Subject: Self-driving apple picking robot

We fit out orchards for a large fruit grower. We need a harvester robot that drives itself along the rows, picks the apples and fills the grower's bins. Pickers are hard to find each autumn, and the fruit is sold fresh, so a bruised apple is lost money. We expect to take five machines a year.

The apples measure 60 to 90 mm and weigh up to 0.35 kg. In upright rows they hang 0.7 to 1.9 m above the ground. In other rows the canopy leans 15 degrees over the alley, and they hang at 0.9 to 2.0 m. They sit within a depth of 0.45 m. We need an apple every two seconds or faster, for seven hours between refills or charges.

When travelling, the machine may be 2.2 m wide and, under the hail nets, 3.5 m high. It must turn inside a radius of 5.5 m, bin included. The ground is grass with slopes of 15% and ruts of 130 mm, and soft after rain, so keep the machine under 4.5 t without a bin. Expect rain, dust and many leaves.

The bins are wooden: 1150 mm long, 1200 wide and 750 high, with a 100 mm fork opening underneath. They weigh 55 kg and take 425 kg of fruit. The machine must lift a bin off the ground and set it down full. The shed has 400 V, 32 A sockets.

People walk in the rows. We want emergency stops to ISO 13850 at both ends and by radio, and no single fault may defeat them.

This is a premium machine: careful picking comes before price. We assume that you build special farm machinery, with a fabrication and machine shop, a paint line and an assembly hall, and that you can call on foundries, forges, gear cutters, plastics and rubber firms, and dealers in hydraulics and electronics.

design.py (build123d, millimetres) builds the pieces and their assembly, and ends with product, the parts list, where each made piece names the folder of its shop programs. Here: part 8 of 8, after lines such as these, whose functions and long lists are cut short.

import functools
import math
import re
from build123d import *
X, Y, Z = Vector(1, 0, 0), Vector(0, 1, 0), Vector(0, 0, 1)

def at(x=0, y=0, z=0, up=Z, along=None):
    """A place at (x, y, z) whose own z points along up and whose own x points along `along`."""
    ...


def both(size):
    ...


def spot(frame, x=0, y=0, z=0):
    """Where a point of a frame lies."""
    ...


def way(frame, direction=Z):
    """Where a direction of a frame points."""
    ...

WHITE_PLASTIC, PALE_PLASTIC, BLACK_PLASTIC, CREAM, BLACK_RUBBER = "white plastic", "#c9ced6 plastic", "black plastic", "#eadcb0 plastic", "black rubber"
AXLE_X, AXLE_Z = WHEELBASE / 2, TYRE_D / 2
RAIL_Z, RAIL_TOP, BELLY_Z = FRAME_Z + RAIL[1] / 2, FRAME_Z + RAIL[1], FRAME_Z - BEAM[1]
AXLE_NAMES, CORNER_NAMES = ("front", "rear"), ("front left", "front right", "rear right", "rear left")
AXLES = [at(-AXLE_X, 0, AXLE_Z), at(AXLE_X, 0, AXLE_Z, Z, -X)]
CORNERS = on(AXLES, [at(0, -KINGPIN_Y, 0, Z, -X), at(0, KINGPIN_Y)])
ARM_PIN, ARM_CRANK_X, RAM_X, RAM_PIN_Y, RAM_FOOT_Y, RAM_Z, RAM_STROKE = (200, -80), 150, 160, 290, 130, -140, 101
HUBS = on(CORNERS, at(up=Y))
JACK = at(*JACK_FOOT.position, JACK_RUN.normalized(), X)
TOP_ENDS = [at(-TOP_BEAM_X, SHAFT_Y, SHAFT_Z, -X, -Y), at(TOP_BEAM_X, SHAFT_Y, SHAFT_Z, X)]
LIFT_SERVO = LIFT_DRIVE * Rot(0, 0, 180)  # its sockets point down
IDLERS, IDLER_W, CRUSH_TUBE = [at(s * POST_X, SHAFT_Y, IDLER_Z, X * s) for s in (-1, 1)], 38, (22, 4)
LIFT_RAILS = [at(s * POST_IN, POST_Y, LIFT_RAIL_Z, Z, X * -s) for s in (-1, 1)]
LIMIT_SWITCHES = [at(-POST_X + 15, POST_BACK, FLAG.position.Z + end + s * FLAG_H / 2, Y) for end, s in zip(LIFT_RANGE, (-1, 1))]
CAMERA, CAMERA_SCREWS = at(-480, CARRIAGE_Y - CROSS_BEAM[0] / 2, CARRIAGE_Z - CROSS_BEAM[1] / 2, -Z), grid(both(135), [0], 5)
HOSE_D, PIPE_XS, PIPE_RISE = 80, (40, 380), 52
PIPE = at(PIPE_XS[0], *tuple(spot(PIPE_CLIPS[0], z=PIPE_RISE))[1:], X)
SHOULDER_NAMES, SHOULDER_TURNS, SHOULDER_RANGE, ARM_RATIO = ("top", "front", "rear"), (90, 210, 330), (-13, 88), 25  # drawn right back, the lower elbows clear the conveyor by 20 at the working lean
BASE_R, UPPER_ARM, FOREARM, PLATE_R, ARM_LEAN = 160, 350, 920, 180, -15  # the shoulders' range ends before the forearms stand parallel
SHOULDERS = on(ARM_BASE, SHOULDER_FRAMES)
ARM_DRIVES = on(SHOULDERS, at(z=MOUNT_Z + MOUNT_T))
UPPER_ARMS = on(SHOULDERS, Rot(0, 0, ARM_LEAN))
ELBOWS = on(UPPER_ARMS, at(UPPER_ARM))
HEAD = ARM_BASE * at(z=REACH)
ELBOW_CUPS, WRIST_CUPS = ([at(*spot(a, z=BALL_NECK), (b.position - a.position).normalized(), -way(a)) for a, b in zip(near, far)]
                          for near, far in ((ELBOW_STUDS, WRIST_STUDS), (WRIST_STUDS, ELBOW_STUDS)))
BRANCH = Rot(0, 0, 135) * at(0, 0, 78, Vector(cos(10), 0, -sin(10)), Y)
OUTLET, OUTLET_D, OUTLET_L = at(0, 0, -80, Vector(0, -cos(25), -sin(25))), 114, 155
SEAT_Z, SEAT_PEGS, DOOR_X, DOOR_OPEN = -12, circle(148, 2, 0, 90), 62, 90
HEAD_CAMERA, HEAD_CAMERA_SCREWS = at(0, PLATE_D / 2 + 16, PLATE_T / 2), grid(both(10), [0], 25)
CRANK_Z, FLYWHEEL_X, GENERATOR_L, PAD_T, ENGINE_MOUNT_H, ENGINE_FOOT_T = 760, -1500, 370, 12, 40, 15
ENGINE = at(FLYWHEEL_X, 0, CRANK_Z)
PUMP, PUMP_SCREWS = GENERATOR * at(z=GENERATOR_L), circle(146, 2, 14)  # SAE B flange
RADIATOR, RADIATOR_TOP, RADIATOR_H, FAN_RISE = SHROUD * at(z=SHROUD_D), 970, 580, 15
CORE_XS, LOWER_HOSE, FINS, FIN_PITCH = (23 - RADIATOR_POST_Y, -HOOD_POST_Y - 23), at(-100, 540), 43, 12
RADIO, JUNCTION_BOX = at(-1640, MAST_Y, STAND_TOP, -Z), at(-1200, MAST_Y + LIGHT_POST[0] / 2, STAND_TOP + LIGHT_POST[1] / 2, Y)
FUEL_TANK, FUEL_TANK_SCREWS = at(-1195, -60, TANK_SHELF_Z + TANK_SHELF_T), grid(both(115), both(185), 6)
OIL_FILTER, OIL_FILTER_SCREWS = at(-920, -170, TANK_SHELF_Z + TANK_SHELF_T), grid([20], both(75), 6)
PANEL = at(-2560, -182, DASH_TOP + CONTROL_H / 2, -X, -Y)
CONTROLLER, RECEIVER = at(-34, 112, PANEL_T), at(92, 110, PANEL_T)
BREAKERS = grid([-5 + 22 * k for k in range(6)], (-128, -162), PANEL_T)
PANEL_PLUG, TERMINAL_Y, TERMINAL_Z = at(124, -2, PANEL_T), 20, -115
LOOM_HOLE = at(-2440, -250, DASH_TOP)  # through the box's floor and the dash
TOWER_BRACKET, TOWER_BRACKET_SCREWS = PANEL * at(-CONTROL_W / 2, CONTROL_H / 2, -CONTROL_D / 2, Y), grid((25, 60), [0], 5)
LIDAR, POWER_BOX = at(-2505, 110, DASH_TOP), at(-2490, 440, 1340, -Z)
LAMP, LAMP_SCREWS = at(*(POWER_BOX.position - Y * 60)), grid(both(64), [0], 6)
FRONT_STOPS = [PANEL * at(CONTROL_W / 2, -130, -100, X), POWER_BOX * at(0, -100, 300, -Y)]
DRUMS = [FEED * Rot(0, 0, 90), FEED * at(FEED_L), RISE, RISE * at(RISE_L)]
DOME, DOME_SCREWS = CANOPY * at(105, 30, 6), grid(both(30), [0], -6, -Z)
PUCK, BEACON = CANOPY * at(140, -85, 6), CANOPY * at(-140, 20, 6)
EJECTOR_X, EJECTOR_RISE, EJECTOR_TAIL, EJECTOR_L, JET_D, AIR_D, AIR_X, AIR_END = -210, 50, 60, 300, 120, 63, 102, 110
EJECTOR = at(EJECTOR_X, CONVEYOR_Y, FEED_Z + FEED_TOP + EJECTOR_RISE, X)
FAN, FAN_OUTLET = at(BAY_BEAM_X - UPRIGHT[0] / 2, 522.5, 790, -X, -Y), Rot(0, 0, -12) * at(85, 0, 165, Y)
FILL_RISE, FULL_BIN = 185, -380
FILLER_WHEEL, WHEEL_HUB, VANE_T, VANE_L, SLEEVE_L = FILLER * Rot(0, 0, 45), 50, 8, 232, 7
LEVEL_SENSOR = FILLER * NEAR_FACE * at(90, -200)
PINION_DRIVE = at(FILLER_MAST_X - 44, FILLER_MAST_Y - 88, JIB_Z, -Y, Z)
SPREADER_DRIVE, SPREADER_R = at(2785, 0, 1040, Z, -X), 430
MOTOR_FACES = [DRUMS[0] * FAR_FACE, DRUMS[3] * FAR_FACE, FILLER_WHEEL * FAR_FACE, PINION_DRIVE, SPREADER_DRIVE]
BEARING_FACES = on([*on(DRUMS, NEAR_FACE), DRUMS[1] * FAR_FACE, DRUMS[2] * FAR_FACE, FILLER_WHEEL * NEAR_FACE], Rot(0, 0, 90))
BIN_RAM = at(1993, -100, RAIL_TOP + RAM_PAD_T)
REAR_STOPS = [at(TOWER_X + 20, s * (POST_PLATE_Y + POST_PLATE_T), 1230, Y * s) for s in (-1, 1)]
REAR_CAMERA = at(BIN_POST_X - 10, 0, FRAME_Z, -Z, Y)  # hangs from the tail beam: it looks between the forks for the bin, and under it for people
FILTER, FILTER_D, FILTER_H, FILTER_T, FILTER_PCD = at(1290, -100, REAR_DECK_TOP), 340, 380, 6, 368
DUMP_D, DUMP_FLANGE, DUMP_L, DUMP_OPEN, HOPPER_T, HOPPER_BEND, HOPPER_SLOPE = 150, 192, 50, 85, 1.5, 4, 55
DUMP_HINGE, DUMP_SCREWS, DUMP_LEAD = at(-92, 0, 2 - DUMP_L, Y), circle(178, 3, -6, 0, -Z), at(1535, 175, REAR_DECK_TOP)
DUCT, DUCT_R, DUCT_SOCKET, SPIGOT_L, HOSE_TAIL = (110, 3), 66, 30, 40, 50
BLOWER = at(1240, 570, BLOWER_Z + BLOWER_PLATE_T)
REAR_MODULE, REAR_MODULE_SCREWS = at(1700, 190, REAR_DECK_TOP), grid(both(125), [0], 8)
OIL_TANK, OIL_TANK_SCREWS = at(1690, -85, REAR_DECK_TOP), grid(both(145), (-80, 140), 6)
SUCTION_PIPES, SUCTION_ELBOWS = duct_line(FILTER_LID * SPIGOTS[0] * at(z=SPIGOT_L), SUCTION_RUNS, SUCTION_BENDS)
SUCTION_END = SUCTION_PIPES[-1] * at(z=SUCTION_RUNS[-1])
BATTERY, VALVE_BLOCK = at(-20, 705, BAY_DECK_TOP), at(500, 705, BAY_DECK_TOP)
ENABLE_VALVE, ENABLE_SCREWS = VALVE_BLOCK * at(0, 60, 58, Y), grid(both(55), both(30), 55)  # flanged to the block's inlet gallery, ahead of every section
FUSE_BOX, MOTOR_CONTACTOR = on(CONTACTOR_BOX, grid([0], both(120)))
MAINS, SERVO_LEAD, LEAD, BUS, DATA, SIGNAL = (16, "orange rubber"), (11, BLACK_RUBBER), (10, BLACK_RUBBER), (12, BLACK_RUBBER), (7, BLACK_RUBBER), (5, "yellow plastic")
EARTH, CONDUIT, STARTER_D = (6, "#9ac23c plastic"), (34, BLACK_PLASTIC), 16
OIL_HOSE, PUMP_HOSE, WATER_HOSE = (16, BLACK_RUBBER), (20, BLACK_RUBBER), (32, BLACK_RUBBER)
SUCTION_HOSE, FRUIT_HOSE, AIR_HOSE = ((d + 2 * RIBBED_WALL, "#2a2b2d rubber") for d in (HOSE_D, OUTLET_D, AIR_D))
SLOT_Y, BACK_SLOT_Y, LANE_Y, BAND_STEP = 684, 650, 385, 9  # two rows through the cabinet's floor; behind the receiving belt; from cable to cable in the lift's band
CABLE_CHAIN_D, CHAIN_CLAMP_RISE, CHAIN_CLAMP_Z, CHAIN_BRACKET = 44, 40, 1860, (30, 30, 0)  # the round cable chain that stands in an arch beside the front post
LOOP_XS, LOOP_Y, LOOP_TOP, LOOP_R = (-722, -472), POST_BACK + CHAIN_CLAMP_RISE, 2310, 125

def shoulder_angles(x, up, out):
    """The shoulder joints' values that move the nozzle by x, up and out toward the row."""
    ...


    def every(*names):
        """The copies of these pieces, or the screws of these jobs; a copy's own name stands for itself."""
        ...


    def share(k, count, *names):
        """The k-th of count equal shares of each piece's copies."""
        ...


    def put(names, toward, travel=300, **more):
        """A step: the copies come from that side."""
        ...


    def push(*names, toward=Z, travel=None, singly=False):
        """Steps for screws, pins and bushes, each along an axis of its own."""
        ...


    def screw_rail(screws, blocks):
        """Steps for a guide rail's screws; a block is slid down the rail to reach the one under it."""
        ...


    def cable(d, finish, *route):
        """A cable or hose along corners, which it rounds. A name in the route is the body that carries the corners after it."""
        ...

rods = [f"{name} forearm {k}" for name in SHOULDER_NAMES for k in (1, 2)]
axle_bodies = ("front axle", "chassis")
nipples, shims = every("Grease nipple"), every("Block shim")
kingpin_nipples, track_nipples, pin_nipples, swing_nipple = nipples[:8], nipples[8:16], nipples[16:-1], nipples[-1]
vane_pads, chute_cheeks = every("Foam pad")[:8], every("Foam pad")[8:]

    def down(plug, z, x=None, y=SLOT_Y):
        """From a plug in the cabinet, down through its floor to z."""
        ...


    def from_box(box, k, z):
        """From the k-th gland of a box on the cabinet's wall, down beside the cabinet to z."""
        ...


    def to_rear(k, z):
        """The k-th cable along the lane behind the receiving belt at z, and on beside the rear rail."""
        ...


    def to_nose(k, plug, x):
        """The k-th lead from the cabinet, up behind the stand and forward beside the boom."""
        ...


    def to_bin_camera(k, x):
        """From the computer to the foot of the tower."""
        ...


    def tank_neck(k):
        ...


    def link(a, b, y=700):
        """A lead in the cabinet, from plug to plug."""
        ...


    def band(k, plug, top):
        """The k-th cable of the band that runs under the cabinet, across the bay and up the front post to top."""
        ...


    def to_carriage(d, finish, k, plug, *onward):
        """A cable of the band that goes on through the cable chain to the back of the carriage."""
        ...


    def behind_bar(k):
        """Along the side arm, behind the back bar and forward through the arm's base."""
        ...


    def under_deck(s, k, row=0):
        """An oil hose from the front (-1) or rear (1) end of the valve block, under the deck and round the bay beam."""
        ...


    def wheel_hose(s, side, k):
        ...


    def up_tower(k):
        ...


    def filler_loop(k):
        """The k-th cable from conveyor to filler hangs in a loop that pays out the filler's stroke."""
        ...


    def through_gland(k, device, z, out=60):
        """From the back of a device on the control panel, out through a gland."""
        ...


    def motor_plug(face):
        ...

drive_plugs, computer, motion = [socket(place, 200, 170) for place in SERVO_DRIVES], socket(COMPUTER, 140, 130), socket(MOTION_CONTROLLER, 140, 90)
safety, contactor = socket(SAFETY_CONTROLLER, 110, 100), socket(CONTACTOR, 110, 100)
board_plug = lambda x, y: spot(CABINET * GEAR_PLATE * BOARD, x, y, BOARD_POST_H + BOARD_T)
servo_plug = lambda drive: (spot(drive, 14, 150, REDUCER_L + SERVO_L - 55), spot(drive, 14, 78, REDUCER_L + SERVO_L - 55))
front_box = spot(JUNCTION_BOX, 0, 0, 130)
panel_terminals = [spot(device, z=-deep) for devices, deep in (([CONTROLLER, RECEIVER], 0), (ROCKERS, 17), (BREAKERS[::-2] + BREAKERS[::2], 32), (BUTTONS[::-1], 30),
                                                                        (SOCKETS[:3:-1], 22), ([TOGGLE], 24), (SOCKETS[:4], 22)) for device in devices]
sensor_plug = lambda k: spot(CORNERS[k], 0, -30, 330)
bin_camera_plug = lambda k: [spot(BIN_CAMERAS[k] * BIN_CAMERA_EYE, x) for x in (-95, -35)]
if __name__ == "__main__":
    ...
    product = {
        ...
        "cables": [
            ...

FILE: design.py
            *[cable(*SIGNAL, *link(a - X * 20, b - X * 12, 710)) for a, b in zip([motion, *drive_plugs[:0:-1]], drive_plugs[::-1])],
            cable(*DATA, *from_box(FUSE_BOX, 5, 680), (-316, 462, 680), (-442, 462, 680), *down(drive_plugs[0] - X * 28, 680, -442, BACK_SLOT_Y)[::-1]),
            *[cable(*DATA, *link(a + X * 28, b - X * 28, 698)) for a, b in zip(drive_plugs, drive_plugs[1:])],
            *[cable(*SIGNAL, *link(a + X * 7 + Z * 4, b - X * 5 + Z * 4, 690)) for a, b in zip([safety - X * 35, *drive_plugs], drive_plugs)],
            cable(*DATA, *link(computer - X * 80, motion + X * 15, 670)), cable(*SIGNAL, *link(safety + X * 18, computer + X * 80, 670)),
            cable(*DATA, *link(motion - X * 34, board_plug(-38.5, 34), 660)), cable(*SIGNAL, *link(board_plug(38, 22), contactor + X * 30, 640)),
            *[cable(*SIGNAL, *link(safety - X * x, board_plug(-44, y), 640)) for x, y in ((20, 14), (10, -8))],
            cable(*SIGNAL, computer + X * 30, (computer.X + 30, 720, computer.Z), (-535, 740, 980), (-535, 812, 980)),
            # Through the lift to the arm and the head
            # The cable chain is 1040 long between its clamps
            {"d": CABLE_CHAIN_D, "finish": BLACK_PLASTIC, "through": [[body, [x, LOOP_Y, z], Z * s] for body, x, s in zip(("frame", "carriage"), LOOP_XS, (1, -1)) for z in (CHAIN_CLAMP_Z - 25, LOOP_TOP - LOOP_R)[::s]]},
            *[to_carriage(*SERVO_LEAD, k, drive_plugs[k], *behind_bar(k), *servo_plug(drive)) for k, drive in enumerate(ARM_DRIVES)],
            # The head camera's lead stands off in a slack bow at shoulder, elbow and wrist
            to_carriage(*DATA, 3, computer, *behind_bar(3), (-25, -200, 1500), "top upper arm", spot(UPPER_ARMS[0], 0, 60, -120), spot(UPPER_ARMS[0], 90, 45, -30),
                        spot(UPPER_ARMS[0], UPPER_ARM - 110, 30, -25), spot(ELBOWS[0], -60, 0, -140),
                        "top forearm 1", *[spot(ELBOW_CUPS[0], x, 0, z) for x, z in ((-75, 60), (-12, 130), (-12, FOREARM - 130))],
                        "head", spot(HEAD * HEAD_CAMERA, -80, 110, 14), spot(HEAD * HEAD_CAMERA, 0, 110, 14), spot(HEAD * HEAD_CAMERA, 0, 12, 14)),
            to_carriage(*DATA, 4, computer - X * 30, (-450, -560, 1700), spot(CAMERA, 0, -90, 70), spot(CAMERA, 0, -40, 70)),
            cable(*SERVO_LEAD, *band(-1, drive_plugs[3], 1600), (-762, -545, 1750), (-762, -545, 2690), (-640, -545, 2790), (878, -545, 2790), *servo_plug(LIFT_SERVO)),
            *[cable(*SIGNAL, *band(-2, motion - X * 8 * k, 1050), (-765, -558, 1120), (-765, -558, spot(switch).Z - 60), (-765, -572, spot(switch).Z), spot(switch, -12, 0, 8)) for k, switch in enumerate(LIMIT_SWITCHES)],
            cable(*BUS, *from_box(MOTOR_CONTACTOR, 1, 640), (-310, LANE_Y, 640), (750, LANE_Y, 640), (750, 330, 590), (750, 150, 590), (885, 130, 600), (885, 130, 770), "jack barrel", spot(JACK, 0, 130, 150), spot(JACK, 0, 52, 150)),
            cable(*BUS, *from_box(MOTOR_CONTACTOR, 4, 650), (-296, 590, 650), (450, 605, 665), spot(VALVE_BLOCK, -25, 1, 150)),
            cable(*SIGNAL, *down(board_plug(-8, -34), 715, -457, BACK_SLOT_Y), (-457, 480, 715), (-312, 480, 715), (-312, 620, 715), (280, 620, 715), (420, 793, 740), spot(ENABLE_VALVE, -25, -170, 28), spot(ENABLE_VALVE, -25, -105, 28)),

            cable(*SIGNAL, *[spot(ENABLE_VALVE, x, y, 38) for x, y in ((-25, -105), (-25, -140), (25, -140), (25, -105))]),
            cable(*SIGNAL, *down(board_plug(38, 3), 700, -465), (-465, 470, 700), (-305, 470, 700), (-305, 610, 700), (400, 610, 700), spot(VALVE_BLOCK, -75, 1, 160)),
            cable(*SIGNAL, *from_box(MOTOR_CONTACTOR, 3, 740), (-450, 470, 740), *down(board_plug(38, 22), 740, -450)[::-1]),
            # Front module and nose
            cable(*BUS, *from_box(FUSE_BOX, 0, 615), (-905, 460, 615), (-905, 320, 760), (-905, 320, 1378), (-980, 320, 1378)),
            cable(*DATA, *down(safety, 630, -640), (-640, 475, 630), (-920, 475, 630), (-920, 395, 760), (-920, 395, 1335), (-1450, 395, 1335), (-2100, 275, 1412), (-2220, 120, 1412), (-2420, 50, 1228),
                  *through_gland(2, RECEIVER, 0)[::-1]),
            cable(*BUS, front_box - X * 220 - Y * 90, (-2100, 290, 1400), (-2220, 130, 1400), (-2420, 60, 1240), *through_gland(2, at(-40, TERMINAL_Y - 12), TERMINAL_Z)[::-1]),
            *[cable(SIGNAL[0], "red plastic", *[spot(PANEL, *p) for p in (a, (a.X, a.Y, -50), (8.5 * k - 106, TERMINAL_Y, -95), (8.5 * k - 106, TERMINAL_Y, TERMINAL_Z))])
              for k, a in enumerate(sorted(panel_terminals, key=lambda p: p.X))],
            cable(*DATA, *to_nose(0, computer + X * 45, -520), (-1508, 310, 1300), (-1508, 210, 1305), spot(RADIO, 105, 20, 45)),
            cable(*DATA, *to_nose(1, safety - X * 14, -502), (-2100, 305, 1425), (-2220, 120, 1430), (-2370, 20, 1215), spot(FRONT_STOPS[0], 0, -90, 25), spot(FRONT_STOPS[0], 0, -33, 25)),
            cable(*DATA, *to_nose(2, safety + X * 26, -487), (-2100, 330, 1410), (-2330, 565, 1250), spot(FRONT_STOPS[1], 0, -160, 25), spot(FRONT_STOPS[1], 0, -33, 25)),
            cable(*SIGNAL, *to_nose(3, board_plug(11.5, -34), -472), (-1500, 380, 1200), (-1520, 100, 1075), spot(ENGINE, -80, 85, 265), spot(ENGINE, -120, 85, 265)),
            cable(*DATA, front_box - X * 220 - Y * 60, (-1505, 320, 1370), (-1505, 240, 1320), spot(RADIO, 105, -10, 30)),
            cable(*DATA, spot(RADIO, -105, 10, 30), (-2200, 215, 1320), (-2260, 120, 1170), spot(LIDAR, 100, 0, 12), spot(LIDAR, 51, 0, 12)),
            cable(6, "yellow plastic", *through_gland(0, BREAKERS[0], -32, 38), spot(TOWER_BRACKET, -60, 0, -60), spot(TOWER_BRACKET, -60, 0, -9)),
            cable(6, "blue plastic", *through_gland(1, BREAKERS[1], -32, 110), (-2530, 200, 1200), (-2420, 300, 1260), (-2385, 320, 1380), spot(LAMP, 100, 0, 90), spot(LAMP, 55, 0, 90)),
            cable(6, "green plastic", *through_gland(3, BREAKERS[2], -32, 40), (-2535, 35, 1150), (-2590, 60, 1150), (-2590, 240, 1150), (-2490, 290, 1150), spot(POWER_BOX, 0, 150, 60), spot(POWER_BOX, 0, 100, 60)),
            cable(*BUS, front_box - X * 190, (-1390, 420, 1370), (-1480, 380, 1200), (-1500, 100, 1060), spot(ENGINE, -60, 60, 260), spot(ENGINE, -120, 60, 260)),
            cable(*CONDUIT, LOOM_HOLE.position, spot(LOOM_HOLE, z=-74), (-2400, 150, 1066), (-2385, 250, 965), (-2200, 245, 960), (-2070, 215, 975), spot(ENGINE, -570, 115, 215)),  # the engine's loom
            cable(*BUS, spot(PANEL * CONTROLLER, z=0), spot(PANEL * CONTROLLER, z=-60), spot(LOOM_HOLE, -50, 0, 150), spot(LOOM_HOLE, z=70), LOOM_HOLE.position),
            cable(*SIGNAL, front_box - X * 120, (-1320, 410, 1370), (-1320, 410, 1000), (-1500, 400, 930), "front axle", (-1500, 400, 780), sensor_plug(1)),
            cable(*SIGNAL, front_box - X * 100, (-1300, 400, 1370), (-1300, 400, 1000), (-1448, 330, 920), (-1448, 310, 670), (-1448, 185, 670), (-1448, 150, 540), (-1448, -150, 540), (-1448, -185, 670),
                  (-1448, -300, 670), "front axle", (-1500, -380, 680), (-1500, -450, 780), sensor_plug(0)),
            *[cable(*SIGNAL, axle_bodies["rear" in name], spot(corner, 30, 0, 300), spot(corner, 80, -30, 300), f"{name} knuckle", spot(corner, 120, -10, 110), spot(corner, 53, -10, 53)) for name, corner in zip(CORNER_NAMES, CORNERS)],
            # Rear module
            cable(*BUS, *from_box(FUSE_BOX, 1, 590), *to_rear(1, 590), (1440, 315, 642), (1585, 315, 642), (1600, 320, 690), spot(REAR_MODULE, -100, 60, 20)),
            cable(18, BLACK_RUBBER, *from_box(MOTOR_CONTACTOR, 0, 610), *to_rear(0, 610), (1620, 295, 620), (1620, 320, 690), spot(REAR_MODULE, -80, 60, 34)),
            cable(*DATA, *down(safety + X * 10, 570, -510), (-510, 420, 570), *to_rear(2, 570), (1440, 345, 635), (1800, 345, 635), (1800, 435, 1130), (1925, 435, 1130), spot(REAR_STOPS[1], 0, 33, 25)),
            cable(*DATA, *down(safety - X * 4, 560, -495), (-495, 420, 560), *to_rear(3, 560), (1440, 355, 635), (1850, 355, 635), (1850, 300, 670), (1850, -300, 670), (1960, -300, 700), (1960, -300, 1000), (1925, -435, 1050), spot(REAR_STOPS[0], 0, -33, 25)),
            cable(*DATA, *down(computer - X * 55, 550, -480), (-480, 440, 550), *to_rear(4, 550), (1440, 365, 635), (1600, 365, 635), (1800, 330, 490), spot(REAR_CAMERA, 250, 0, 60), spot(REAR_CAMERA, 115, 0, 60)),
            cable(*DATA, *to_bin_camera(0, -427), (1830, 378, 635), (1830, 378, 1050), (1830, 470, 1150), (1830, 480, 1500), *bin_camera_plug(1)),
            cable(*DATA, *to_bin_camera(1, -393), (1840, 387, 645), (1840, 300, 682), (1840, -312, 682), (1980, -312, 700), (1980, -312, 900), (1980, -470, 960), (1990, -470, 1500), *bin_camera_plug(0)),
            cable(*SIGNAL, spot(REAR_MODULE, -110, -28, 40), spot(DUMP_LEAD, z=40), spot(DUMP_LEAD, z=-50), spot(FILTER, -80, 200, -50), spot(FILTER, -80, 140, -50)),
            cable(*SIGNAL, *down(board_plug(38, -15.5), 660, -530), (-530, 470, 660), (-340, LANE_Y, 660), (900, LANE_Y, 660), (960, 395, 1040), (1090, 440, 1100), spot(BLOWER, -125, -80, 80)),
            cable(*BUS, *from_box(MOTOR_CONTACTOR, 2, 675), (-660, 470, 675), *motor_plug(MOTOR_FACES[0])[::-1]),
            cable(*BUS, *up_tower(0), (1640, 382, 1390), (2000, 419, 1960), *motor_plug(MOTOR_FACES[1])[::-1]),
            cable(*SIGNAL, *up_tower(1), (1656, 382, 1370), (2030, 382, 1940), (2180, 382, 2090), (2400, 440, 2090), (2465, 440, 2136), spot(DOME, 0, 76, 20)),
            *[cable(*SIGNAL, spot(place, z=-10), spot(place, z=-35), (place.position.X, 420, 2081), (2450, 420, 2136), spot(DOME, -15, 74, 20)) for place in (PUCK, BEACON)],
            cable(*BUS, *up_tower(2), (1672, 382, 1300), (2110, 382, 1690), *filler_loop(0), *motor_plug(MOTOR_FACES[2])[::-1]),
            cable(*BUS, *up_tower(3), (1688, 393, 1290), (2110, 393, 1670), *filler_loop(1), (2900, 404, 1480), (3120, 404, 1300),
                  (3130, 60, 1200), (2950, -330, 1089), (2785, -330, 1089), motor_plug(SPREADER_DRIVE)[0]),
            cable(*SIGNAL, "filler", spot(LEVEL_SENSOR, 22, 0, 8), spot(LEVEL_SENSOR, 60, 0, 8), (2950, -180, 1089), spot(SPREADER_DRIVE, -34, 180, 49)),
            cable(*BUS, spot(REAR_MODULE, 110, -30, 34), (1845, 160, 690), (1845, 110, 800), (1845, -20, 1300), (2080, -30, 1810), *motor_plug(PINION_DRIVE)[::-1]),
            cable(*SIGNAL, spot(REAR_MODULE, 110, -15, 45), (1850, 175, 701), (1900, 20, 760), (1993, 20, 760), spot(BIN_RAM, 0, 55, 95)),
            cable(*SIGNAL, spot(REAR_MODULE, -60, 60, 45), (1640, 310, 701), (1600, 420, 950), (1450, 520, 1150), spot(BLOWER, 125, -30, 150)),
            cable(*SIGNAL, spot(REAR_MODULE, -40, 60, 45), (1660, 330, 701), (1580, 420, 780), (1500, 440, 780), sensor_plug(2)),
            cable(*SIGNAL, spot(REAR_MODULE, -110, -40, 20), (1540, 130, 676), (1515, 110, 668), (1505, -280, 668), (1500, -330, 700), (1500, -420, 780), sensor_plug(3)),
            # Oil
            *[wheel_hose(s, side, k) for s in (-1, 1) for k, side in enumerate((-1, 1, -1, 1))],
            *[cable(*OIL_HOSE, *under_deck(s, k), (905 * s, y, 494 - 22 * k), (1120 * s, y, 494 - 22 * k), axle_bodies[s > 0], (1220 * s, y, AXLE_Z + RAM_Z), ((AXLE_X - RAM_X - 38) * s, y, AXLE_Z + RAM_Z))
              for s in (-1, 1) for k, y in ((4, -80), (5, 80))],
            *[cable(*PUMP_HOSE, *under_deck(-1, k, 1), (-905, y, 494 - 22 * k), (-1040, y, 494 - 22 * k), (-1040, y, CRANK_Z - 80)) for k, y in ((6, -22), (7, 22))],
            *[cable(*PUMP_HOSE, *under_deck(1, k, 1), (925, y, 800), (800, y + 10, 860), (720, y + 30, 1100), (760, 570 + dy, 1188), spot(BLOWER, -330, dy, 170)) for k, y, dy in ((6, 700, 25), (7, 724, -25))],
            cable(*OIL_HOSE, *under_deck(1, 8, 1), (905, 20, 318), (1150, 20, 420), (1300, 20, 540), (1900, 20, 540), (1900, 20, 720), (1993, 30, 720), spot(BIN_RAM, 0, 55, 55)),
            cable(42, BLACK_RUBBER, spot(OIL_TANK, -130, 150, 45), (1490, 90, 705), (1400, 122, 700), (1200, 110, 695), (1100, 75, 695), (850, 85, 700), (760, 112, 570), (-400, 112, 562), (-780, 110, 542),
                  (-905, 30, 540), spot(PUMP, 30, -70, 225)),
            cable(*PUMP_HOSE, spot(VALVE_BLOCK, 100, -60, 60), (600, 600, 576), (760, 600, 576), (760, 385, 576), (900, 330, 560), (1020, 316, 575), (1400, 316, 625), (1566, 325, 625), (1566, 290, 734), (1560, 130, 734), spot(OIL_TANK, -90, 185, 74)),
            cable(*OIL_HOSE, (-1040, -30, CRANK_Z + 80), (-1040, -30, 930), (-820, -100, 930), (-760, -170, 1049), spot(OIL_FILTER, 95, 0, 68)),
            *[cable(*OIL_HOSE, *start, (-1100, 60 + y, 950), (-1470, 130 + y, 945), (-1560, 150 + y, 1075), (-2130, 130 + y, 1085), (-2230, 130 + y, 1005), (-2372, 130 + y, 1005),
                    (-2372, 245 + y, 860), (-2372, 245 + y, 540), (-2315, 255 + y, 450 - 2 * y), (-2315, -CORE_XS[0], 450 - 2 * y))
              for y, start in ((-12, [spot(OIL_FILTER, 62, 63, 68), (-858, -20, 1051), (-835, 20, 940)]), (12, [spot(PUMP, 12, 70, 220), (-910, 12, 912)]))],
            # Exhaust, water and fuel
            cable(50, "stainless steel", spot(ENGINE, -480, -240, 215), (-2115, -240, 975), (-2115, -335, 800), (-2115, -335, 330)),
            cable(*WATER_HOSE, spot(ENGINE, -620, -60, 240), (-2310, -60, 1050), spot(RADIATOR, 60, RADIATOR_TOP, 40)),
            cable(*WATER_HOSE, spot(ENGINE, -630, 100, -140), spot(ENGINE, -665, 100, -140), spot(RADIATOR * LOWER_HOSE, z=-80), spot(RADIATOR * LOWER_HOSE)),
            cable(8, "white plastic", spot(RADIATOR, 155, RADIATOR_TOP + 9, 40), spot(RADIATOR, 359, RADIATOR_TOP + 9, 40), spot(RADIATOR, 359, 420, 40)),  # overflow, open at its foot
            cable(8, BLACK_RUBBER, spot(FUEL_TANK, -165, 20, 100), (-1480, -40, 1081), (-1560, -40, 1010), spot(ENGINE, -120, -40, 240)),  # return
            cable(40, BLACK_RUBBER, spot(FUEL_TANK, 165, 0, 38), (-930, -60, 1015), (-905, 130, 1012), (-790, 270, 995), *tank_neck(0)),
            cable(14, BLACK_RUBBER, spot(FUEL_TANK, 165, 0, 310), (-850, -60, 1293), (-800, 330, 1000), *tank_neck(1)),
            cable(14, BLACK_RUBBER, *tank_neck(2)[::-1], (-830, 365, 760), (-950, 350, 735), (-1020, 306, 710), (-1330, 306, 710), (-1370, 335, 800), (-1440, 300, 1000), (-1530, 20, 1010), spot(ENGINE, -120, 20, 240)),  # feed
            # Air and fruit. The suction hose at the head is a polyurethane stretch hose on a wire helix, for 0.5 bar of vacuum: it stands closed up, and pulls out to 1500
            cable(*SUCTION_HOSE, "head", spot(HEAD * BRANCH, z=150), spot(HEAD * BRANCH, z=270), "carriage", PIPE.position - X * 210 - Y * 110, PIPE.position - X * 70, PIPE.position),
            cable(*SUCTION_HOSE, "carriage", spot(PIPE, z=PIPE_XS[1] - PIPE_XS[0]), (530, -720, 2060), (520, -480, 2000), (490, -440, 1700),
                  "chassis", (470, -460, 900), spot(SUCTION_END, z=420) - Y * 40, spot(SUCTION_END, z=HOSE_TAIL)),
            # The fruit hose has a smooth bore and is one length. Its slack lies on the belly pan, and the rising head takes it up
            cable(*FRUIT_HOSE, "head", spot(HEAD * OUTLET, z=OUTLET_L), spot(HEAD * OUTLET, z=OUTLET_L + 150), "chassis", (260, -530, 910), (270, -465, 590),
                  *[(x, y, BELLY_Z + FRUIT_HOSE[0] / 2 + 2) for x, y in ((0, -450), (-490, -390))], (-710, -115, 485), (-680, 185, 700), spot(EJECTOR, z=-EJECTOR_TAIL - 175), spot(EJECTOR, z=-EJECTOR_TAIL)),
            cable(*AIR_HOSE, spot(FAN * FAN_OUTLET, z=150), spot(FAN * FAN_OUTLET, z=300), (440, 326, 1076), (220, 392, 1028), spot(EJECTOR, AIR_X, 0, AIR_END + 110), spot(EJECTOR, AIR_X, 0, AIR_END)),
        ],
        "order": [
            # The chassis is welded in a jig
            put("Bay beam", Z), put(["Sill", "Bay rail"], Z), *push("Beam cap"), put("Belly pan", -Z),
            put(["Front rail", "Rear rail"], Z), put("Axle beam", -Z), *push(*share(1, 2, "Axle end", "Yoke plate"), travel=100), put("Axle gusset", Z), put("Ram shelf", -Z),
            *[put(share(k, 6, "Yoke rib"), way(HUBS[k])) for k in (2, 3)], put("Bolster", -Z), put("Axle hanger", -Z),
            put(["Pivot stand", "Jack stand", "Tower upright"], Z), put("Stay stand", -Y),
            put("Nose beam", -Z), put("Outrigger", -Y), put(["Nose post", "Radiator post", "Hood post", "Engine pad", "Stand leg", "Shelf leg"], Z), put("Tank shelf", -Y, 600), put("Stand beam", Z),
            put(["Bay deck", "Rear deck", "Ram pad", "Blower leg"], Z, 700), put(["Blower arm", "Duct post"], Z), put("Blower plate", Z), put("Tail beam", X), put("Tower beam", Z),
            put("Post plate-1", -Y), put("Post plate-2", Y), put("Jib strut", Z), put("Jib", Z), put("Jib plate", X), put("Pinion bracket", -Y),
            *push(*every("Earth stud")[:2]),
            # Front axle, knuckles with their hub drives, steering and wheels
            {"group": "front axle", "steps": [
                put("Swing beam", Z), put("Swing sleeve", X), *push(*share(0, 2, "Axle end", "Yoke plate"), travel=100), put(share(2, 3, "Yoke rib"), Z), put("Ram lug", X),
                *[put(share(k, 6, "Yoke rib"), way(HUBS[k])) for k in (0, 1)], *push("Swing bush")]},
            put("@front axle", -Z, 400), put("Swing washer", -Z, 150), *push("Swing pin"), *push(*every("Kingpin screw")[-3:], swing_nipple),
            *[step for k, (name, hub) in enumerate(zip(CORNER_NAMES, HUBS)) for step in (
                {"group": f"{name} knuckle", "steps": [
                    put(share(k, 4, "Knuckle plate"), Z), put(share(k, 4, "Knuckle ear"), Z), put(share(k, 4, "Ear rib"), -way(hub)), put(share(k, 4, "Steering arm"), -Z), *push(*share(k, 4, "Kingpin bush")),
                    put(share(k, 4, "Hub case", "Hub output"), way(hub)), *push(*share(k, 4, "Hub screw"))]},
                put(f"@{name} knuckle", way(hub)))],
            put("Thrust washer", X, 150), *push("Kingpin"), *push(*every("Kingpin screw")[:-3], *kingpin_nipples),
            put("Lever post", Z), *[put(share(k, 4, "Angle sensor", "Sensor lever"), Z) for k in range(4)], *push("Sensor screw"), put("Lever screw", Z, 250),
            *[put(share(k, 2, "Steering barrel", "Steering rod"), -Z, 200) for k in range(2)],
            *[put(share(k, 2, "Ram screw"), Z, path=[Z * 45, way(axle, X) * 150, -Z * 300]) for k, axle in enumerate(AXLES)],
            *[step for k, name in enumerate(CORNER_NAMES) for step in (
                {"group": f"{name} track rod", "steps": [put(share(k, 4, "Track rod"), Z), *[put(share(j, 8, "Track bearing", "Track ball"), Z, 30) for j in (k, k + 4)],
                    *push(*share(k, 8, "Track pin"), *share(k + 4, 8, "Track pin"), toward=-Z), *push(*track_nipples[2 * k:2 * k + 2])]},
                put(f"@{name} track rod", way(AXLES[k // 2], X), 150))],
            *push(*share(0, 2, "Track washer", "Track screw"), singly=True),
            *[put(share(2 + k, 4, name), Z, path=[Z * 60, way(axle, X) * 150, -Z * 300]) for name in ("Track washer", "Track screw") for k, axle in enumerate(AXLES)],
            *[put(share(k, 4, "Rim", "Tyre"), way(hub), 400) for k, hub in enumerate(HUBS)], *push("Wheel nut"),
            # Power unit
            *push("Engine mount"), put("Engine", Z, 800), *push(*every("Engine screw")[:4]), put("Generator", X, 800), put(every("Generator screw")[:8], X, path=[X * 800, Z * 1500]),
            put("Generator foot-1", -Y, 150), put("Generator foot-2", Y, 150), put(every("Generator screw")[8:], Z, path=[Z * 45, X * 500, Z * 1500]),
            *[put(name, Z, path=[Z * 60, Y * y, Z * 1000]) for name, y in zip(every("Engine screw")[4:], both(200))], put("Pumps", X), *push("Pump screw"),
            put(["Radiator", "Fan shroud"], -X), *push("Radiator screw"), put(["Fuel tank", "Oil filter", "Changeover"], Z, 500), *push("Tank screw"), put("Converter", Z), *push("Converter screw"),
            put("Belly tank", -Z), *push("Belly tank screw"),
            # Bin posts, conveyors and foam wall
            put("Camera-2", -Z, 150), *push(*share(1, 2, "Camera screw")), put("Rear module", Z), *push(*every("Plant screw")[8:10]),
            *[step for k in (0, 1) for step in (
                {"group": f"bin post {k + 1}", "steps": [put(share(k, 2, "Bin post"), Z), put(share(k, 2, "Bin rail", "Bin block"), X, 100), *screw_rail(share(k, 2, "Bin rail screw"), "Bin block")]},
                put(f"@bin post {k + 1}", X))],
            *push("Bin post screw", singly=True), put("Bin camera", Z, 100), *push("Bin camera screw"),
            {"group": "canopy", "steps": [put("Canopy", Z), put("Canopy leg", -Z), put(["Antenna", "Radio puck", "Beacon"], Z), *push(*every("Canopy screw")[4:])]},
            *[step for name, drums, bearings, motor in (("Feed", (0, 1), (0, 1, 4), 0), ("Rise", (2, 3), (2, 3, 5), 1)) for step in (
                {"group": f"{name} conveyor", "steps": [
                    put(f"{name} side-1", Z), put(f"{name} bed", Y), *([put(["Chute", "Cross plate-2"], Y)] if motor else []), put(f"{name} side-2", Y),
                    put(share(motor, 2, "Conveyor foot"), -Z, 50), *([] if motor else [put("Bed foam", Z)]),
                    *[put(f"Drum-{k + 1}", way(DRUMS[k], Y)) for k in drums], *push(*[f"Stub axle-{k + 1}" for k in bearings]),
                    *[put(share(k, 7, "Flange bearing", "Flange bearing ring"), way(BEARING_FACES[k]), 100) for k in bearings],
                    put(share(motor, 5, "Gearmotor", "Gearmotor shaft"), Y, 150), *push(*[screw for k in (*bearings, 7 + motor) for screw in share(k, 12, "Flange screw")]),
                    *push(*[f"Drum screw-{k + j}" for k in drums for j in (1, 5)], travel=100), put(f"{name} belt", Z, in_place="threaded"),
                    *([put("Chute pad", Z), *[put(pad, Z) for pad in chute_cheeks], put("Brake flap", Z), put("Rise guard-1", -Y), put("Rise guard-2", Y), *push(*every("Hood screw")[11:]),
                       put("@canopy", Z), *push(*every("Canopy screw")[:4])] if motor else
                      [put(["Ejector stand", "Baffle stand"], Z), put("Ejector", X, path=[X * 80, Z * 300]),
                       *[put(names[k::2], X, path=[X * 330, Z * 300]) for names in (every("Wide washer")[8:], every("Ejector screw")) for k in (0, 1)], put("Baffle foam", Z), put("Side foam", X, 1000)])]},
                put(f"@{name} conveyor", Z, 1200), *push(*every("Foot screw")[4 * motor:4 * motor + 4], singly=True))],
            put("Ejector fan", -X, path=[-X * 100, Z * 900]), *push(*every("Plant screw")[10:]),
            {"group": "foam wall", "steps": [put("Wall tray", Z), put("Wall foot", -Z), put("Wall cap", Z), put("Foam bar", -Y)]},
            put("@foam wall", Y, 500), *push(*every("Foot screw")[8:]),
            # Air plant
            {"group": "filter lid", "steps": [put("Filter lid", Z), put("Spigot", Z), put("Filter rod", -Z), *push(*share(0, 2, "Filter rod screw")), put("Leaf filter", -Z), *push(*share(1, 2, "Filter rod screw"))]},
            {"group": "filter", "steps": [put("Filter base", Z), put("Leaf hopper", Z), put("Filter drum", Z), put("Filter ring", Z), put("Lid gasket", Z), put("Lid washer", Z),
                put("@filter lid", Z, 400), *push("Lid screw"), put(["Dump valve", "Dump flap"], -Z), *push("Dump screw"), put(every("Coupler")[:2], Z), put(every("Hose clip")[:4], Z, in_place="opened")]},
            put("@filter", Z, 600), put("Oil tank", Z, 800), *push(*every("Plant screw")[:8]),
            {"group": "suction duct", "steps": [put("Riser pipe", Z), *[put(name, way(SUCTION_PIPES[(k + 1) // 2]), 60) for k, name in enumerate(
                ("Half elbow-1", "Slant pipe", "Elbow-1", "Short pipe-1", "Half elbow-2"))]]},
            {"group": "outlet duct", "steps": [put("Outlet pipe", Z), put("Elbow-2", Z), put("Blower pipe", Y), put("Coupler-3", Y)]},
            put("@outlet duct", Z), *push("Duct clip", singly=True), put("@suction duct", Z, 600), put("Drop pipe", -Z, 200), put("Half elbow-3", -Z, 60),
            put("Short pipe-2", way(SUCTION_END), 60), put("Reducing sleeve", way(SUCTION_END), 60),
            put("Blower", Y, 400), *push("Blower screw"), put(every("Hose clip")[4:], Z, in_place="opened"), put("Silencer", Z), *push("Silencer screw"),
            # Bin carrier and filler
            put(["Bin cylinder", "Bin cylinder rod"], Z, 1900), *push("Bin cylinder screw"),
            {"group": "bin carrier", "steps": [
                put("Fork", Z), put("Fork upright", Z), put("Fork tie", X), put("Slide plate", -X), put("Fork strut", Z), put("Fork brace", X + Z), put("Horn", Z), put("Horn plate", Z),
                put("Fork mat", Z)]},
            put("@bin carrier", X, 1200), *[put(shims[4 + 2 * k:6 + 2 * k], Y * s, path=[Y * 90 * s, Z * 900]) for k, s in enumerate((-1, 1))], *push("Bin block screw", "Horn screw"),
            {"group": "filler wheel", "steps": [put("Wheel hub", Z), *push("Vane", *every("Screw sleeve")[:8], "Vane strip", travel=60), *push("Vane screw"),
                *push("Pocket cushion", toward=Y), *push(*vane_pads, toward=X)]},
            {"group": "spreader", "steps": [put("Spreader hub", Z), put("Spreader pad", -Z), put(every("Screw sleeve")[8:], -Z, 30), put("Pad clamp", -Z), *push("Pad screw"),
                put(share(0, 2, "Pad cushion"), Z), put(share(1, 2, "Pad cushion"), -Z)]},
            {"group": "filler", "steps": [
                put("Filler side", Z), put(["Front shell", "Back shell", "Tie rod", "Cross plate-1"], Y), put("Spreader bracket", -Y), put(["Shell liner", "Inlet cushion"], Y),
                put("@filler wheel", Y), put("Filler cover", Y), *push(*every("Tie screw")[:3]),
                *push("Stub axle-7"), put(share(6, 7, "Flange bearing", "Flange bearing ring"), -Y, 100), put(share(2, 5, "Gearmotor", "Gearmotor shaft"), Y, 150),
                put(share(4, 5, "Gearmotor", "Gearmotor shaft"), Z, 100), *push(*[screw for k in (6, 9, 11) for screw in share(k, 12, "Flange screw")]), put("Wheel set screw", Z, path=[way(FILLER_WHEEL, Y) * 150, Z * 500]),
                put("@spreader", -Z), *push("Hub set screw-2"), put("Curtain", Z), *push("Curtain screw"), put("Level sensor", -Y), *push("Level sensor screw"),
                put("Filler mast", -Y), *push(*every("Tie screw")[3:]), put(["Filler rail", "Filler block"], -X, 100), *screw_rail(["Filler rail screw"], "Filler block"),
                *push(*share(1, 2, "Stop block", "Stop screw")), *push("Buffer-5"), put("Buffer-6", -Z, path=[-Z * 15, -X * 100]), put("Rack", -Y), *push("Rack screw")]},
            {"group": "hoist motor", "steps": [put(share(3, 5, "Gearmotor", "Gearmotor shaft"), Z), *push("Pinion key")]},
            put("Pinion", X, 200), put("@hoist motor", -Y, 150), *push(*share(10, 12, "Flange screw")), *push("Hub set screw-1", travel=13),
            put("Bin", X, 1300), put("@filler", X, path=[X * 100, Z * 600, X * 1000]), put(shims[8:], -Y, path=[-Y * 55, Z * 400]), *push("Filler block screw"),
            # Cabinet, battery and valves
            put(["Plinth", "Battery", "Valve block"], Y, 400), *push("Deck screw"), put("Enable valve", Y), *push("Enable valve screw"),
            {"group": "cabinet", "steps": [put("Cabinet shell", Z), put("Door nut", -Y, path=[-Y * 20, Z * 800]), put("Mounting plate", Z, 700), put("Earth stud-3", Y),
                put("Cabinet lintel", Y), put("Cabinet floor", -Z), put("Cabinet roof", Z), put("Door seal", Y), put("Door spacer", Y),
                put("Contactor box", X), put(every("Door screw")[12:], -X, path=[-X * 100, Y * 400])]},
            put("@cabinet", Y, 400), *[put(name, Z, path=[Z * 60, Y * 400]) for name in ("Cabinet screw", "Cable entry", "Cable entry screw")],
            put(["Servo drive", "Computer", "Motion controller", "Safety controller", "Contactor"], Y), *push("Gear screw", "Board post"), put("Stop board", Y), *push("Board screw"),
            {"group": "cabinet door", "steps": [put("Cabinet door", Z), put("Earth stud-4", -Y), put("Cooler", Y), *push(*every("Door screw")[6:12])]},
            put("@cabinet door", Y), *push(*every("Door screw")[:6]),
            # The lift frame is built aside and raised onto its pins
            {"group": "lift shaft", "steps": [put("Lift shaft", Z), put("Shaft key-1", Y, 20)]},
            {"group": "top beam", "steps": [
                put("Top beam", Z), *push("Top end plate", "Drive plate", travel=100), put("Gusset", Y), put("Tension block", -Y), put("Tension screw", Z, 50),
                put("Sprocket-1", Z), put("@lift shaft", X, 1600),
                *[put(share(k, 2, "Shaft bearing", "Shaft bearing ring"), way(end), 150) for k, end in enumerate(TOP_ENDS)], *push("Shaft bearing screw"),
                put(["Shaft key-2", "Shaft key-3"], Y, 20), put("Lift pulley-1", -X, 100), put("Lift pulley-2", X, 100), put(every("Pulley screw")[:3], Z),
                put(["Lift reducer", "Lift reducer input", "Lift reducer output"], X, 150), *push(*share(3, 4, "Reducer screw")),
                put(share(3, 4, "Servo", "Servo rotor"), X, 150), *push(*share(3, 4, "Servo screw")),
                put("Sprocket-2", -X, 100), put("Pulley screw-4", Z), put("Drive chain", Z, in_place="threaded"), *push("Buffer-3", "Buffer-4")]},
            *[{"group": f"cap {k + 1}", "steps": [put(share(k, 2, "Pulley cap"), Z), put(share(k, 2, "Cap lid"), way(end))]} for k, end in enumerate(TOP_ENDS)],
            {"group": "drive cover", "steps": [put("Drive cover", Z), put("Drive cover lid", Z)]},
            *[step for k, idler in enumerate(IDLERS) for step in (
                {"group": f"idler {k + 1}", "steps": [
                    put(share(k, 2, "Idler"), Z), put(share(2 * k, 4, "Idler outer ring", "Idler inner ring"), -way(idler), 50), put(share(k, 2, "Bearing spacer"), way(idler), 50),
                    put(share(2 * k + 1, 4, "Idler outer ring", "Idler inner ring"), way(idler), 50),
                    put(share(k, 2, "Idler pin"), -way(idler), 100), put(share(k, 2, "Idler spacer"), way(idler), 50)]},
                {"group": f"foot {k + 1}", "steps": [put(share(k, 2, "Foot lug"), Z), *push(f"Frame bush-{k + 1}")]})],
            {"group": "jack lug", "steps": [put("Jack lug", Z), *push("Frame bush-4")]},
            {"group": "stay", "steps": [put("Stay", Z), put("Stay tab", -X), put("Stay eye", X), *push("Frame bush-3")]},
            {"group": "carriage", "steps": [put("Cross beam", Z), put(["Side arm", "Chain bracket"], Y), put("Back bar", Y), put("Cheek-1", -X), put("Cheek-2", X), put("Flag", -X), *push("Flag screw")]},
            {"group": "lift frame", "steps": [
                put(["Front post", "Rear post"], Z),
                *[put(share(k, 2, "Lift rail", "Lift block"), way(rail, X), 100) for k, rail in enumerate(LIFT_RAILS)], *screw_rail(["Lift rail screw"], "Lift block"),
                *push(*share(0, 2, "Stop block"), travel=100), *push(*share(0, 2, "Stop screw")), *push("Buffer-1", "Buffer-2"), put("Limit switch", Y), *push("Switch screw"),
                put("Front side post", -X), put("Rear side post", X), *push("Side screw", travel=100), put("@foot 1", -X), put("@foot 2", X), put("@jack lug", X), *push("Lug screw"),
                put("@idler 1", -Y), put("@idler 2", -Y), put("Crush tube", -Z, 100), *push("Idler screw"),
                put("@top beam", Z, 400), *push("Gusset screw"), put("Lift belt", -Y, in_place="threaded"),
                put("@cap 1", -X), put("@cap 2", X), *push("Cap screw"),
                put("@drive cover", Z), put("Motor hood", X, 400), *push("Drive cover screw"),
                put("@carriage", -Y, 1000), put(shims[:4], Y, 100), *push("Chain clamp"), *push("Lift block screw"), put("Belt clamp-1", -X, 150), put("Belt clamp-2", X, 150), *push("Clamp screw", travel=120)]},
            put("@lift frame", Z, 1500), put("@stay", -Y, 600), *push("Stay screw"),
            put(["Jack barrel", "Jack rod"], Z, path=[Y * 80 + Z * 40, Z * 1500]), *push("Frame pin", travel=70, singly=True), *push("Pin washer", singly=True), *push("Pin screw", *pin_nipples, singly=True),
            # The arm is built and zeroed on a bench; the head is leak tested
            *[{"group": f"{name} upper arm", "steps": [put(share(k, 3, "Upper arm"), Z), *push(*share(k, 3, "Arm dowel"))]} for k, name in enumerate(SHOULDER_NAMES)],
            *[{"group": f"{name} shoulder", "steps": [
                put(share(k, 3, "Shoulder mount"), Z), put(share(k, 3, "Arm reducer", "Arm reducer input", "Arm reducer output"), way(place), 150), *push(*share(k, 4, "Reducer screw")),
                put(share(k, 4, "Servo", "Servo rotor"), way(place), 150), *push(*share(k, 4, "Servo screw")),
                put(f"@{name} upper arm", -way(place), 100), *push(*share(k, 3, "Arm screw", "Elbow pin")), *push(*every("Ball stud")[2 * k:2 * k + 2])]}
              for k, (name, place) in enumerate(zip(SHOULDER_NAMES, SHOULDERS))],
            {"group": "arm base", "steps": [put("Arm base", Z), *[put(f"@{name} shoulder", -Y) for name in SHOULDER_NAMES], *push("Mount screw")]},
            put("@arm base", -Y - Z * 0.35, 1200), *push("Base screw", travel=120),
            {"group": "nozzle", "steps": [put("Nozzle", Z), put("Nozzle liner", -Y, 150), put("Lip", -Y, 50)]},
            {"group": "chamber", "steps": [put("Chamber", Z), put("Catch foam", -Y)]},
            *[{"group": f"door {k + 1}", "steps": [put(share(k, 2, "Door"), Z), put(share(k, 2, "Door pad"), -Y, 30)]} for k in (0, 1)],
            {"group": "head", "steps": [
                put("Moving plate", Z), *push(*every("Ball stud")[6:]), put("Inner tube", Y), put("@door 1", Y, 50), put("@door 2", Y, 50), put("Door spring", Y, 50), put("Door pin", Z, 100),
                put("@chamber", Y), put("Barrel", -Y), *push(*every("Wide washer")[:8], "Head screw"), put("@nozzle", -Y), put("Band clamp", Z, in_place="opened"), put("Head camera", -Y), *push("Head camera screw")]},
            put("@head", -Y, 600),
            *[step for k, (rod, cup) in enumerate(zip(rods, ELBOW_CUPS)) for step in (
                {"group": rod, "steps": [put(f"Forearm rod-{k + 1}", Z), *push(f"Ball cup-{k + 1}", f"Ball cup-{k + 7}", toward=-Z)]}, put(f"@{rod}", -Y, path=[way(cup, -X) * 35, (-way(cup) if k < 2 else -Y) * 1500]))],
            *[put(f"Rod spring-{k + 1}", way((ELBOW_CUPS + WRIST_CUPS)[2 * k], Y * (1 if k < 3 else -1)), 150) for k in range(6)],
            put("Camera-1", -Z, 150), *push(*share(0, 2, "Camera screw")), *push("Pipe clip"), put("Carriage pipe", X, 500),
            # Hood, guard, mast and control box
            {"group": "hood side", "steps": [put("Hood side", Z), *push("Hood nut")]},
            put("@hood side", -Y, path=[-Y * 40, Z * 1000]), *push(*every("Hood screw")[:5]), put("Hood lid", Z, 700), *push(*every("Hood screw")[5:11]),
            {"group": "guard", "steps": [put("Guard upright", Z), put("Guard rail", Z), put("Guard bar", X), put("Guard foot", -Z), put("Dash", Z), put("Box plate", -X)]},
            put("@guard", -X, 400), *push("Guard screw"),
            {"group": "mast post", "steps": [put("Mast post", Z), put("Mast foot", -Z), put("Boom", X)]},
            put("@mast post", Z), *push("Mast foot screw"), *push("Boom screw", travel=70), put("Radio", -Y), put("Junction box", Y), *push("Box screw", travel=70),
            put("Mast", -X), put("Mast clamp", -X), *push("Mast clamp screw", "Mast plug"),
            {"group": "control panel", "steps": [
                put("Control panel", Z), put(["Engine controller", "Radio stop"], -X, 50), *push(*every("Device screw")[:4], "Socket", "Button", "Panel nut", "Rocker", "Panel plug"),
                    *push("Breaker", "Toggle", toward=-Z), *push("Switch nut")]},
            put(["Control case", "Lidar"], Z), put("Power box", -X), *push(*every("Dash screw")[:6], *every("Dash screw")[8:12]),

            put("Work lamp", Z), put("Tower bracket", Z), *push(*every("Dash screw")[6:8], *every("Dash screw")[12:]), *push("Signal tower"),
            put("Terminal strip", -X), *push(*every("Device screw")[4:], travel=200), put("@control panel", -X), *push("Panel screw"),
            *push("Disc post"), *push("Wheel disc", travel=100), *push("Disc screw"),
            *push("Stop button"), *push("Stop button screw"),
        ],
        "show": [
            {"move": {"roll": 400, "front left steering": 8, "rear left steering": -8}, "seconds": 1},
            {"move": {"pitch": 15, "lift": 500, **shoulder_angles(-250, 100, 0)}, "seconds": 1.2},
            {"move": shoulder_angles(-250, 100, 300), "seconds": 0.4},
            {"move": {**shoulder_angles(0, 0, -50), "front door": DOOR_OPEN, "rear door": DOOR_OPEN}, "seconds": 0.4},
            {"move": {"pitch": 0, "lift": -450, **shoulder_angles(300, -100, 250), "front door": 0, "rear door": 0}, "seconds": 1.4},
            {"move": {"lift": 0, **shoulder_angles(0, 0, 0), "feed drum": -720, "rise drum": -720, "filler wheel": -360, "distributor": 360, "roll": 700, "front left steering": 0, "rear left steering": 0,
                      "filler lift": FILL_RISE}, "seconds": 1.2},
            {"move": {"bin lift": FULL_BIN, "feed drum": -1080, "rise drum": -1080, "filler wheel": -540, "distributor": 540}, "seconds": 0.6},
            {"move": {"filler lift": 600, "bin lift": -650, "leaf dump": DUMP_OPEN}, "seconds": 0.9},
        ],
        "rolls": {"along": -X, "wheels": [[f"{name} wheel", f"Tyre-{k + 1}"] for k, name in enumerate(CORNER_NAMES)]},
        "spec": {"size": [5900, None, None], "grams": 4000000},
    }
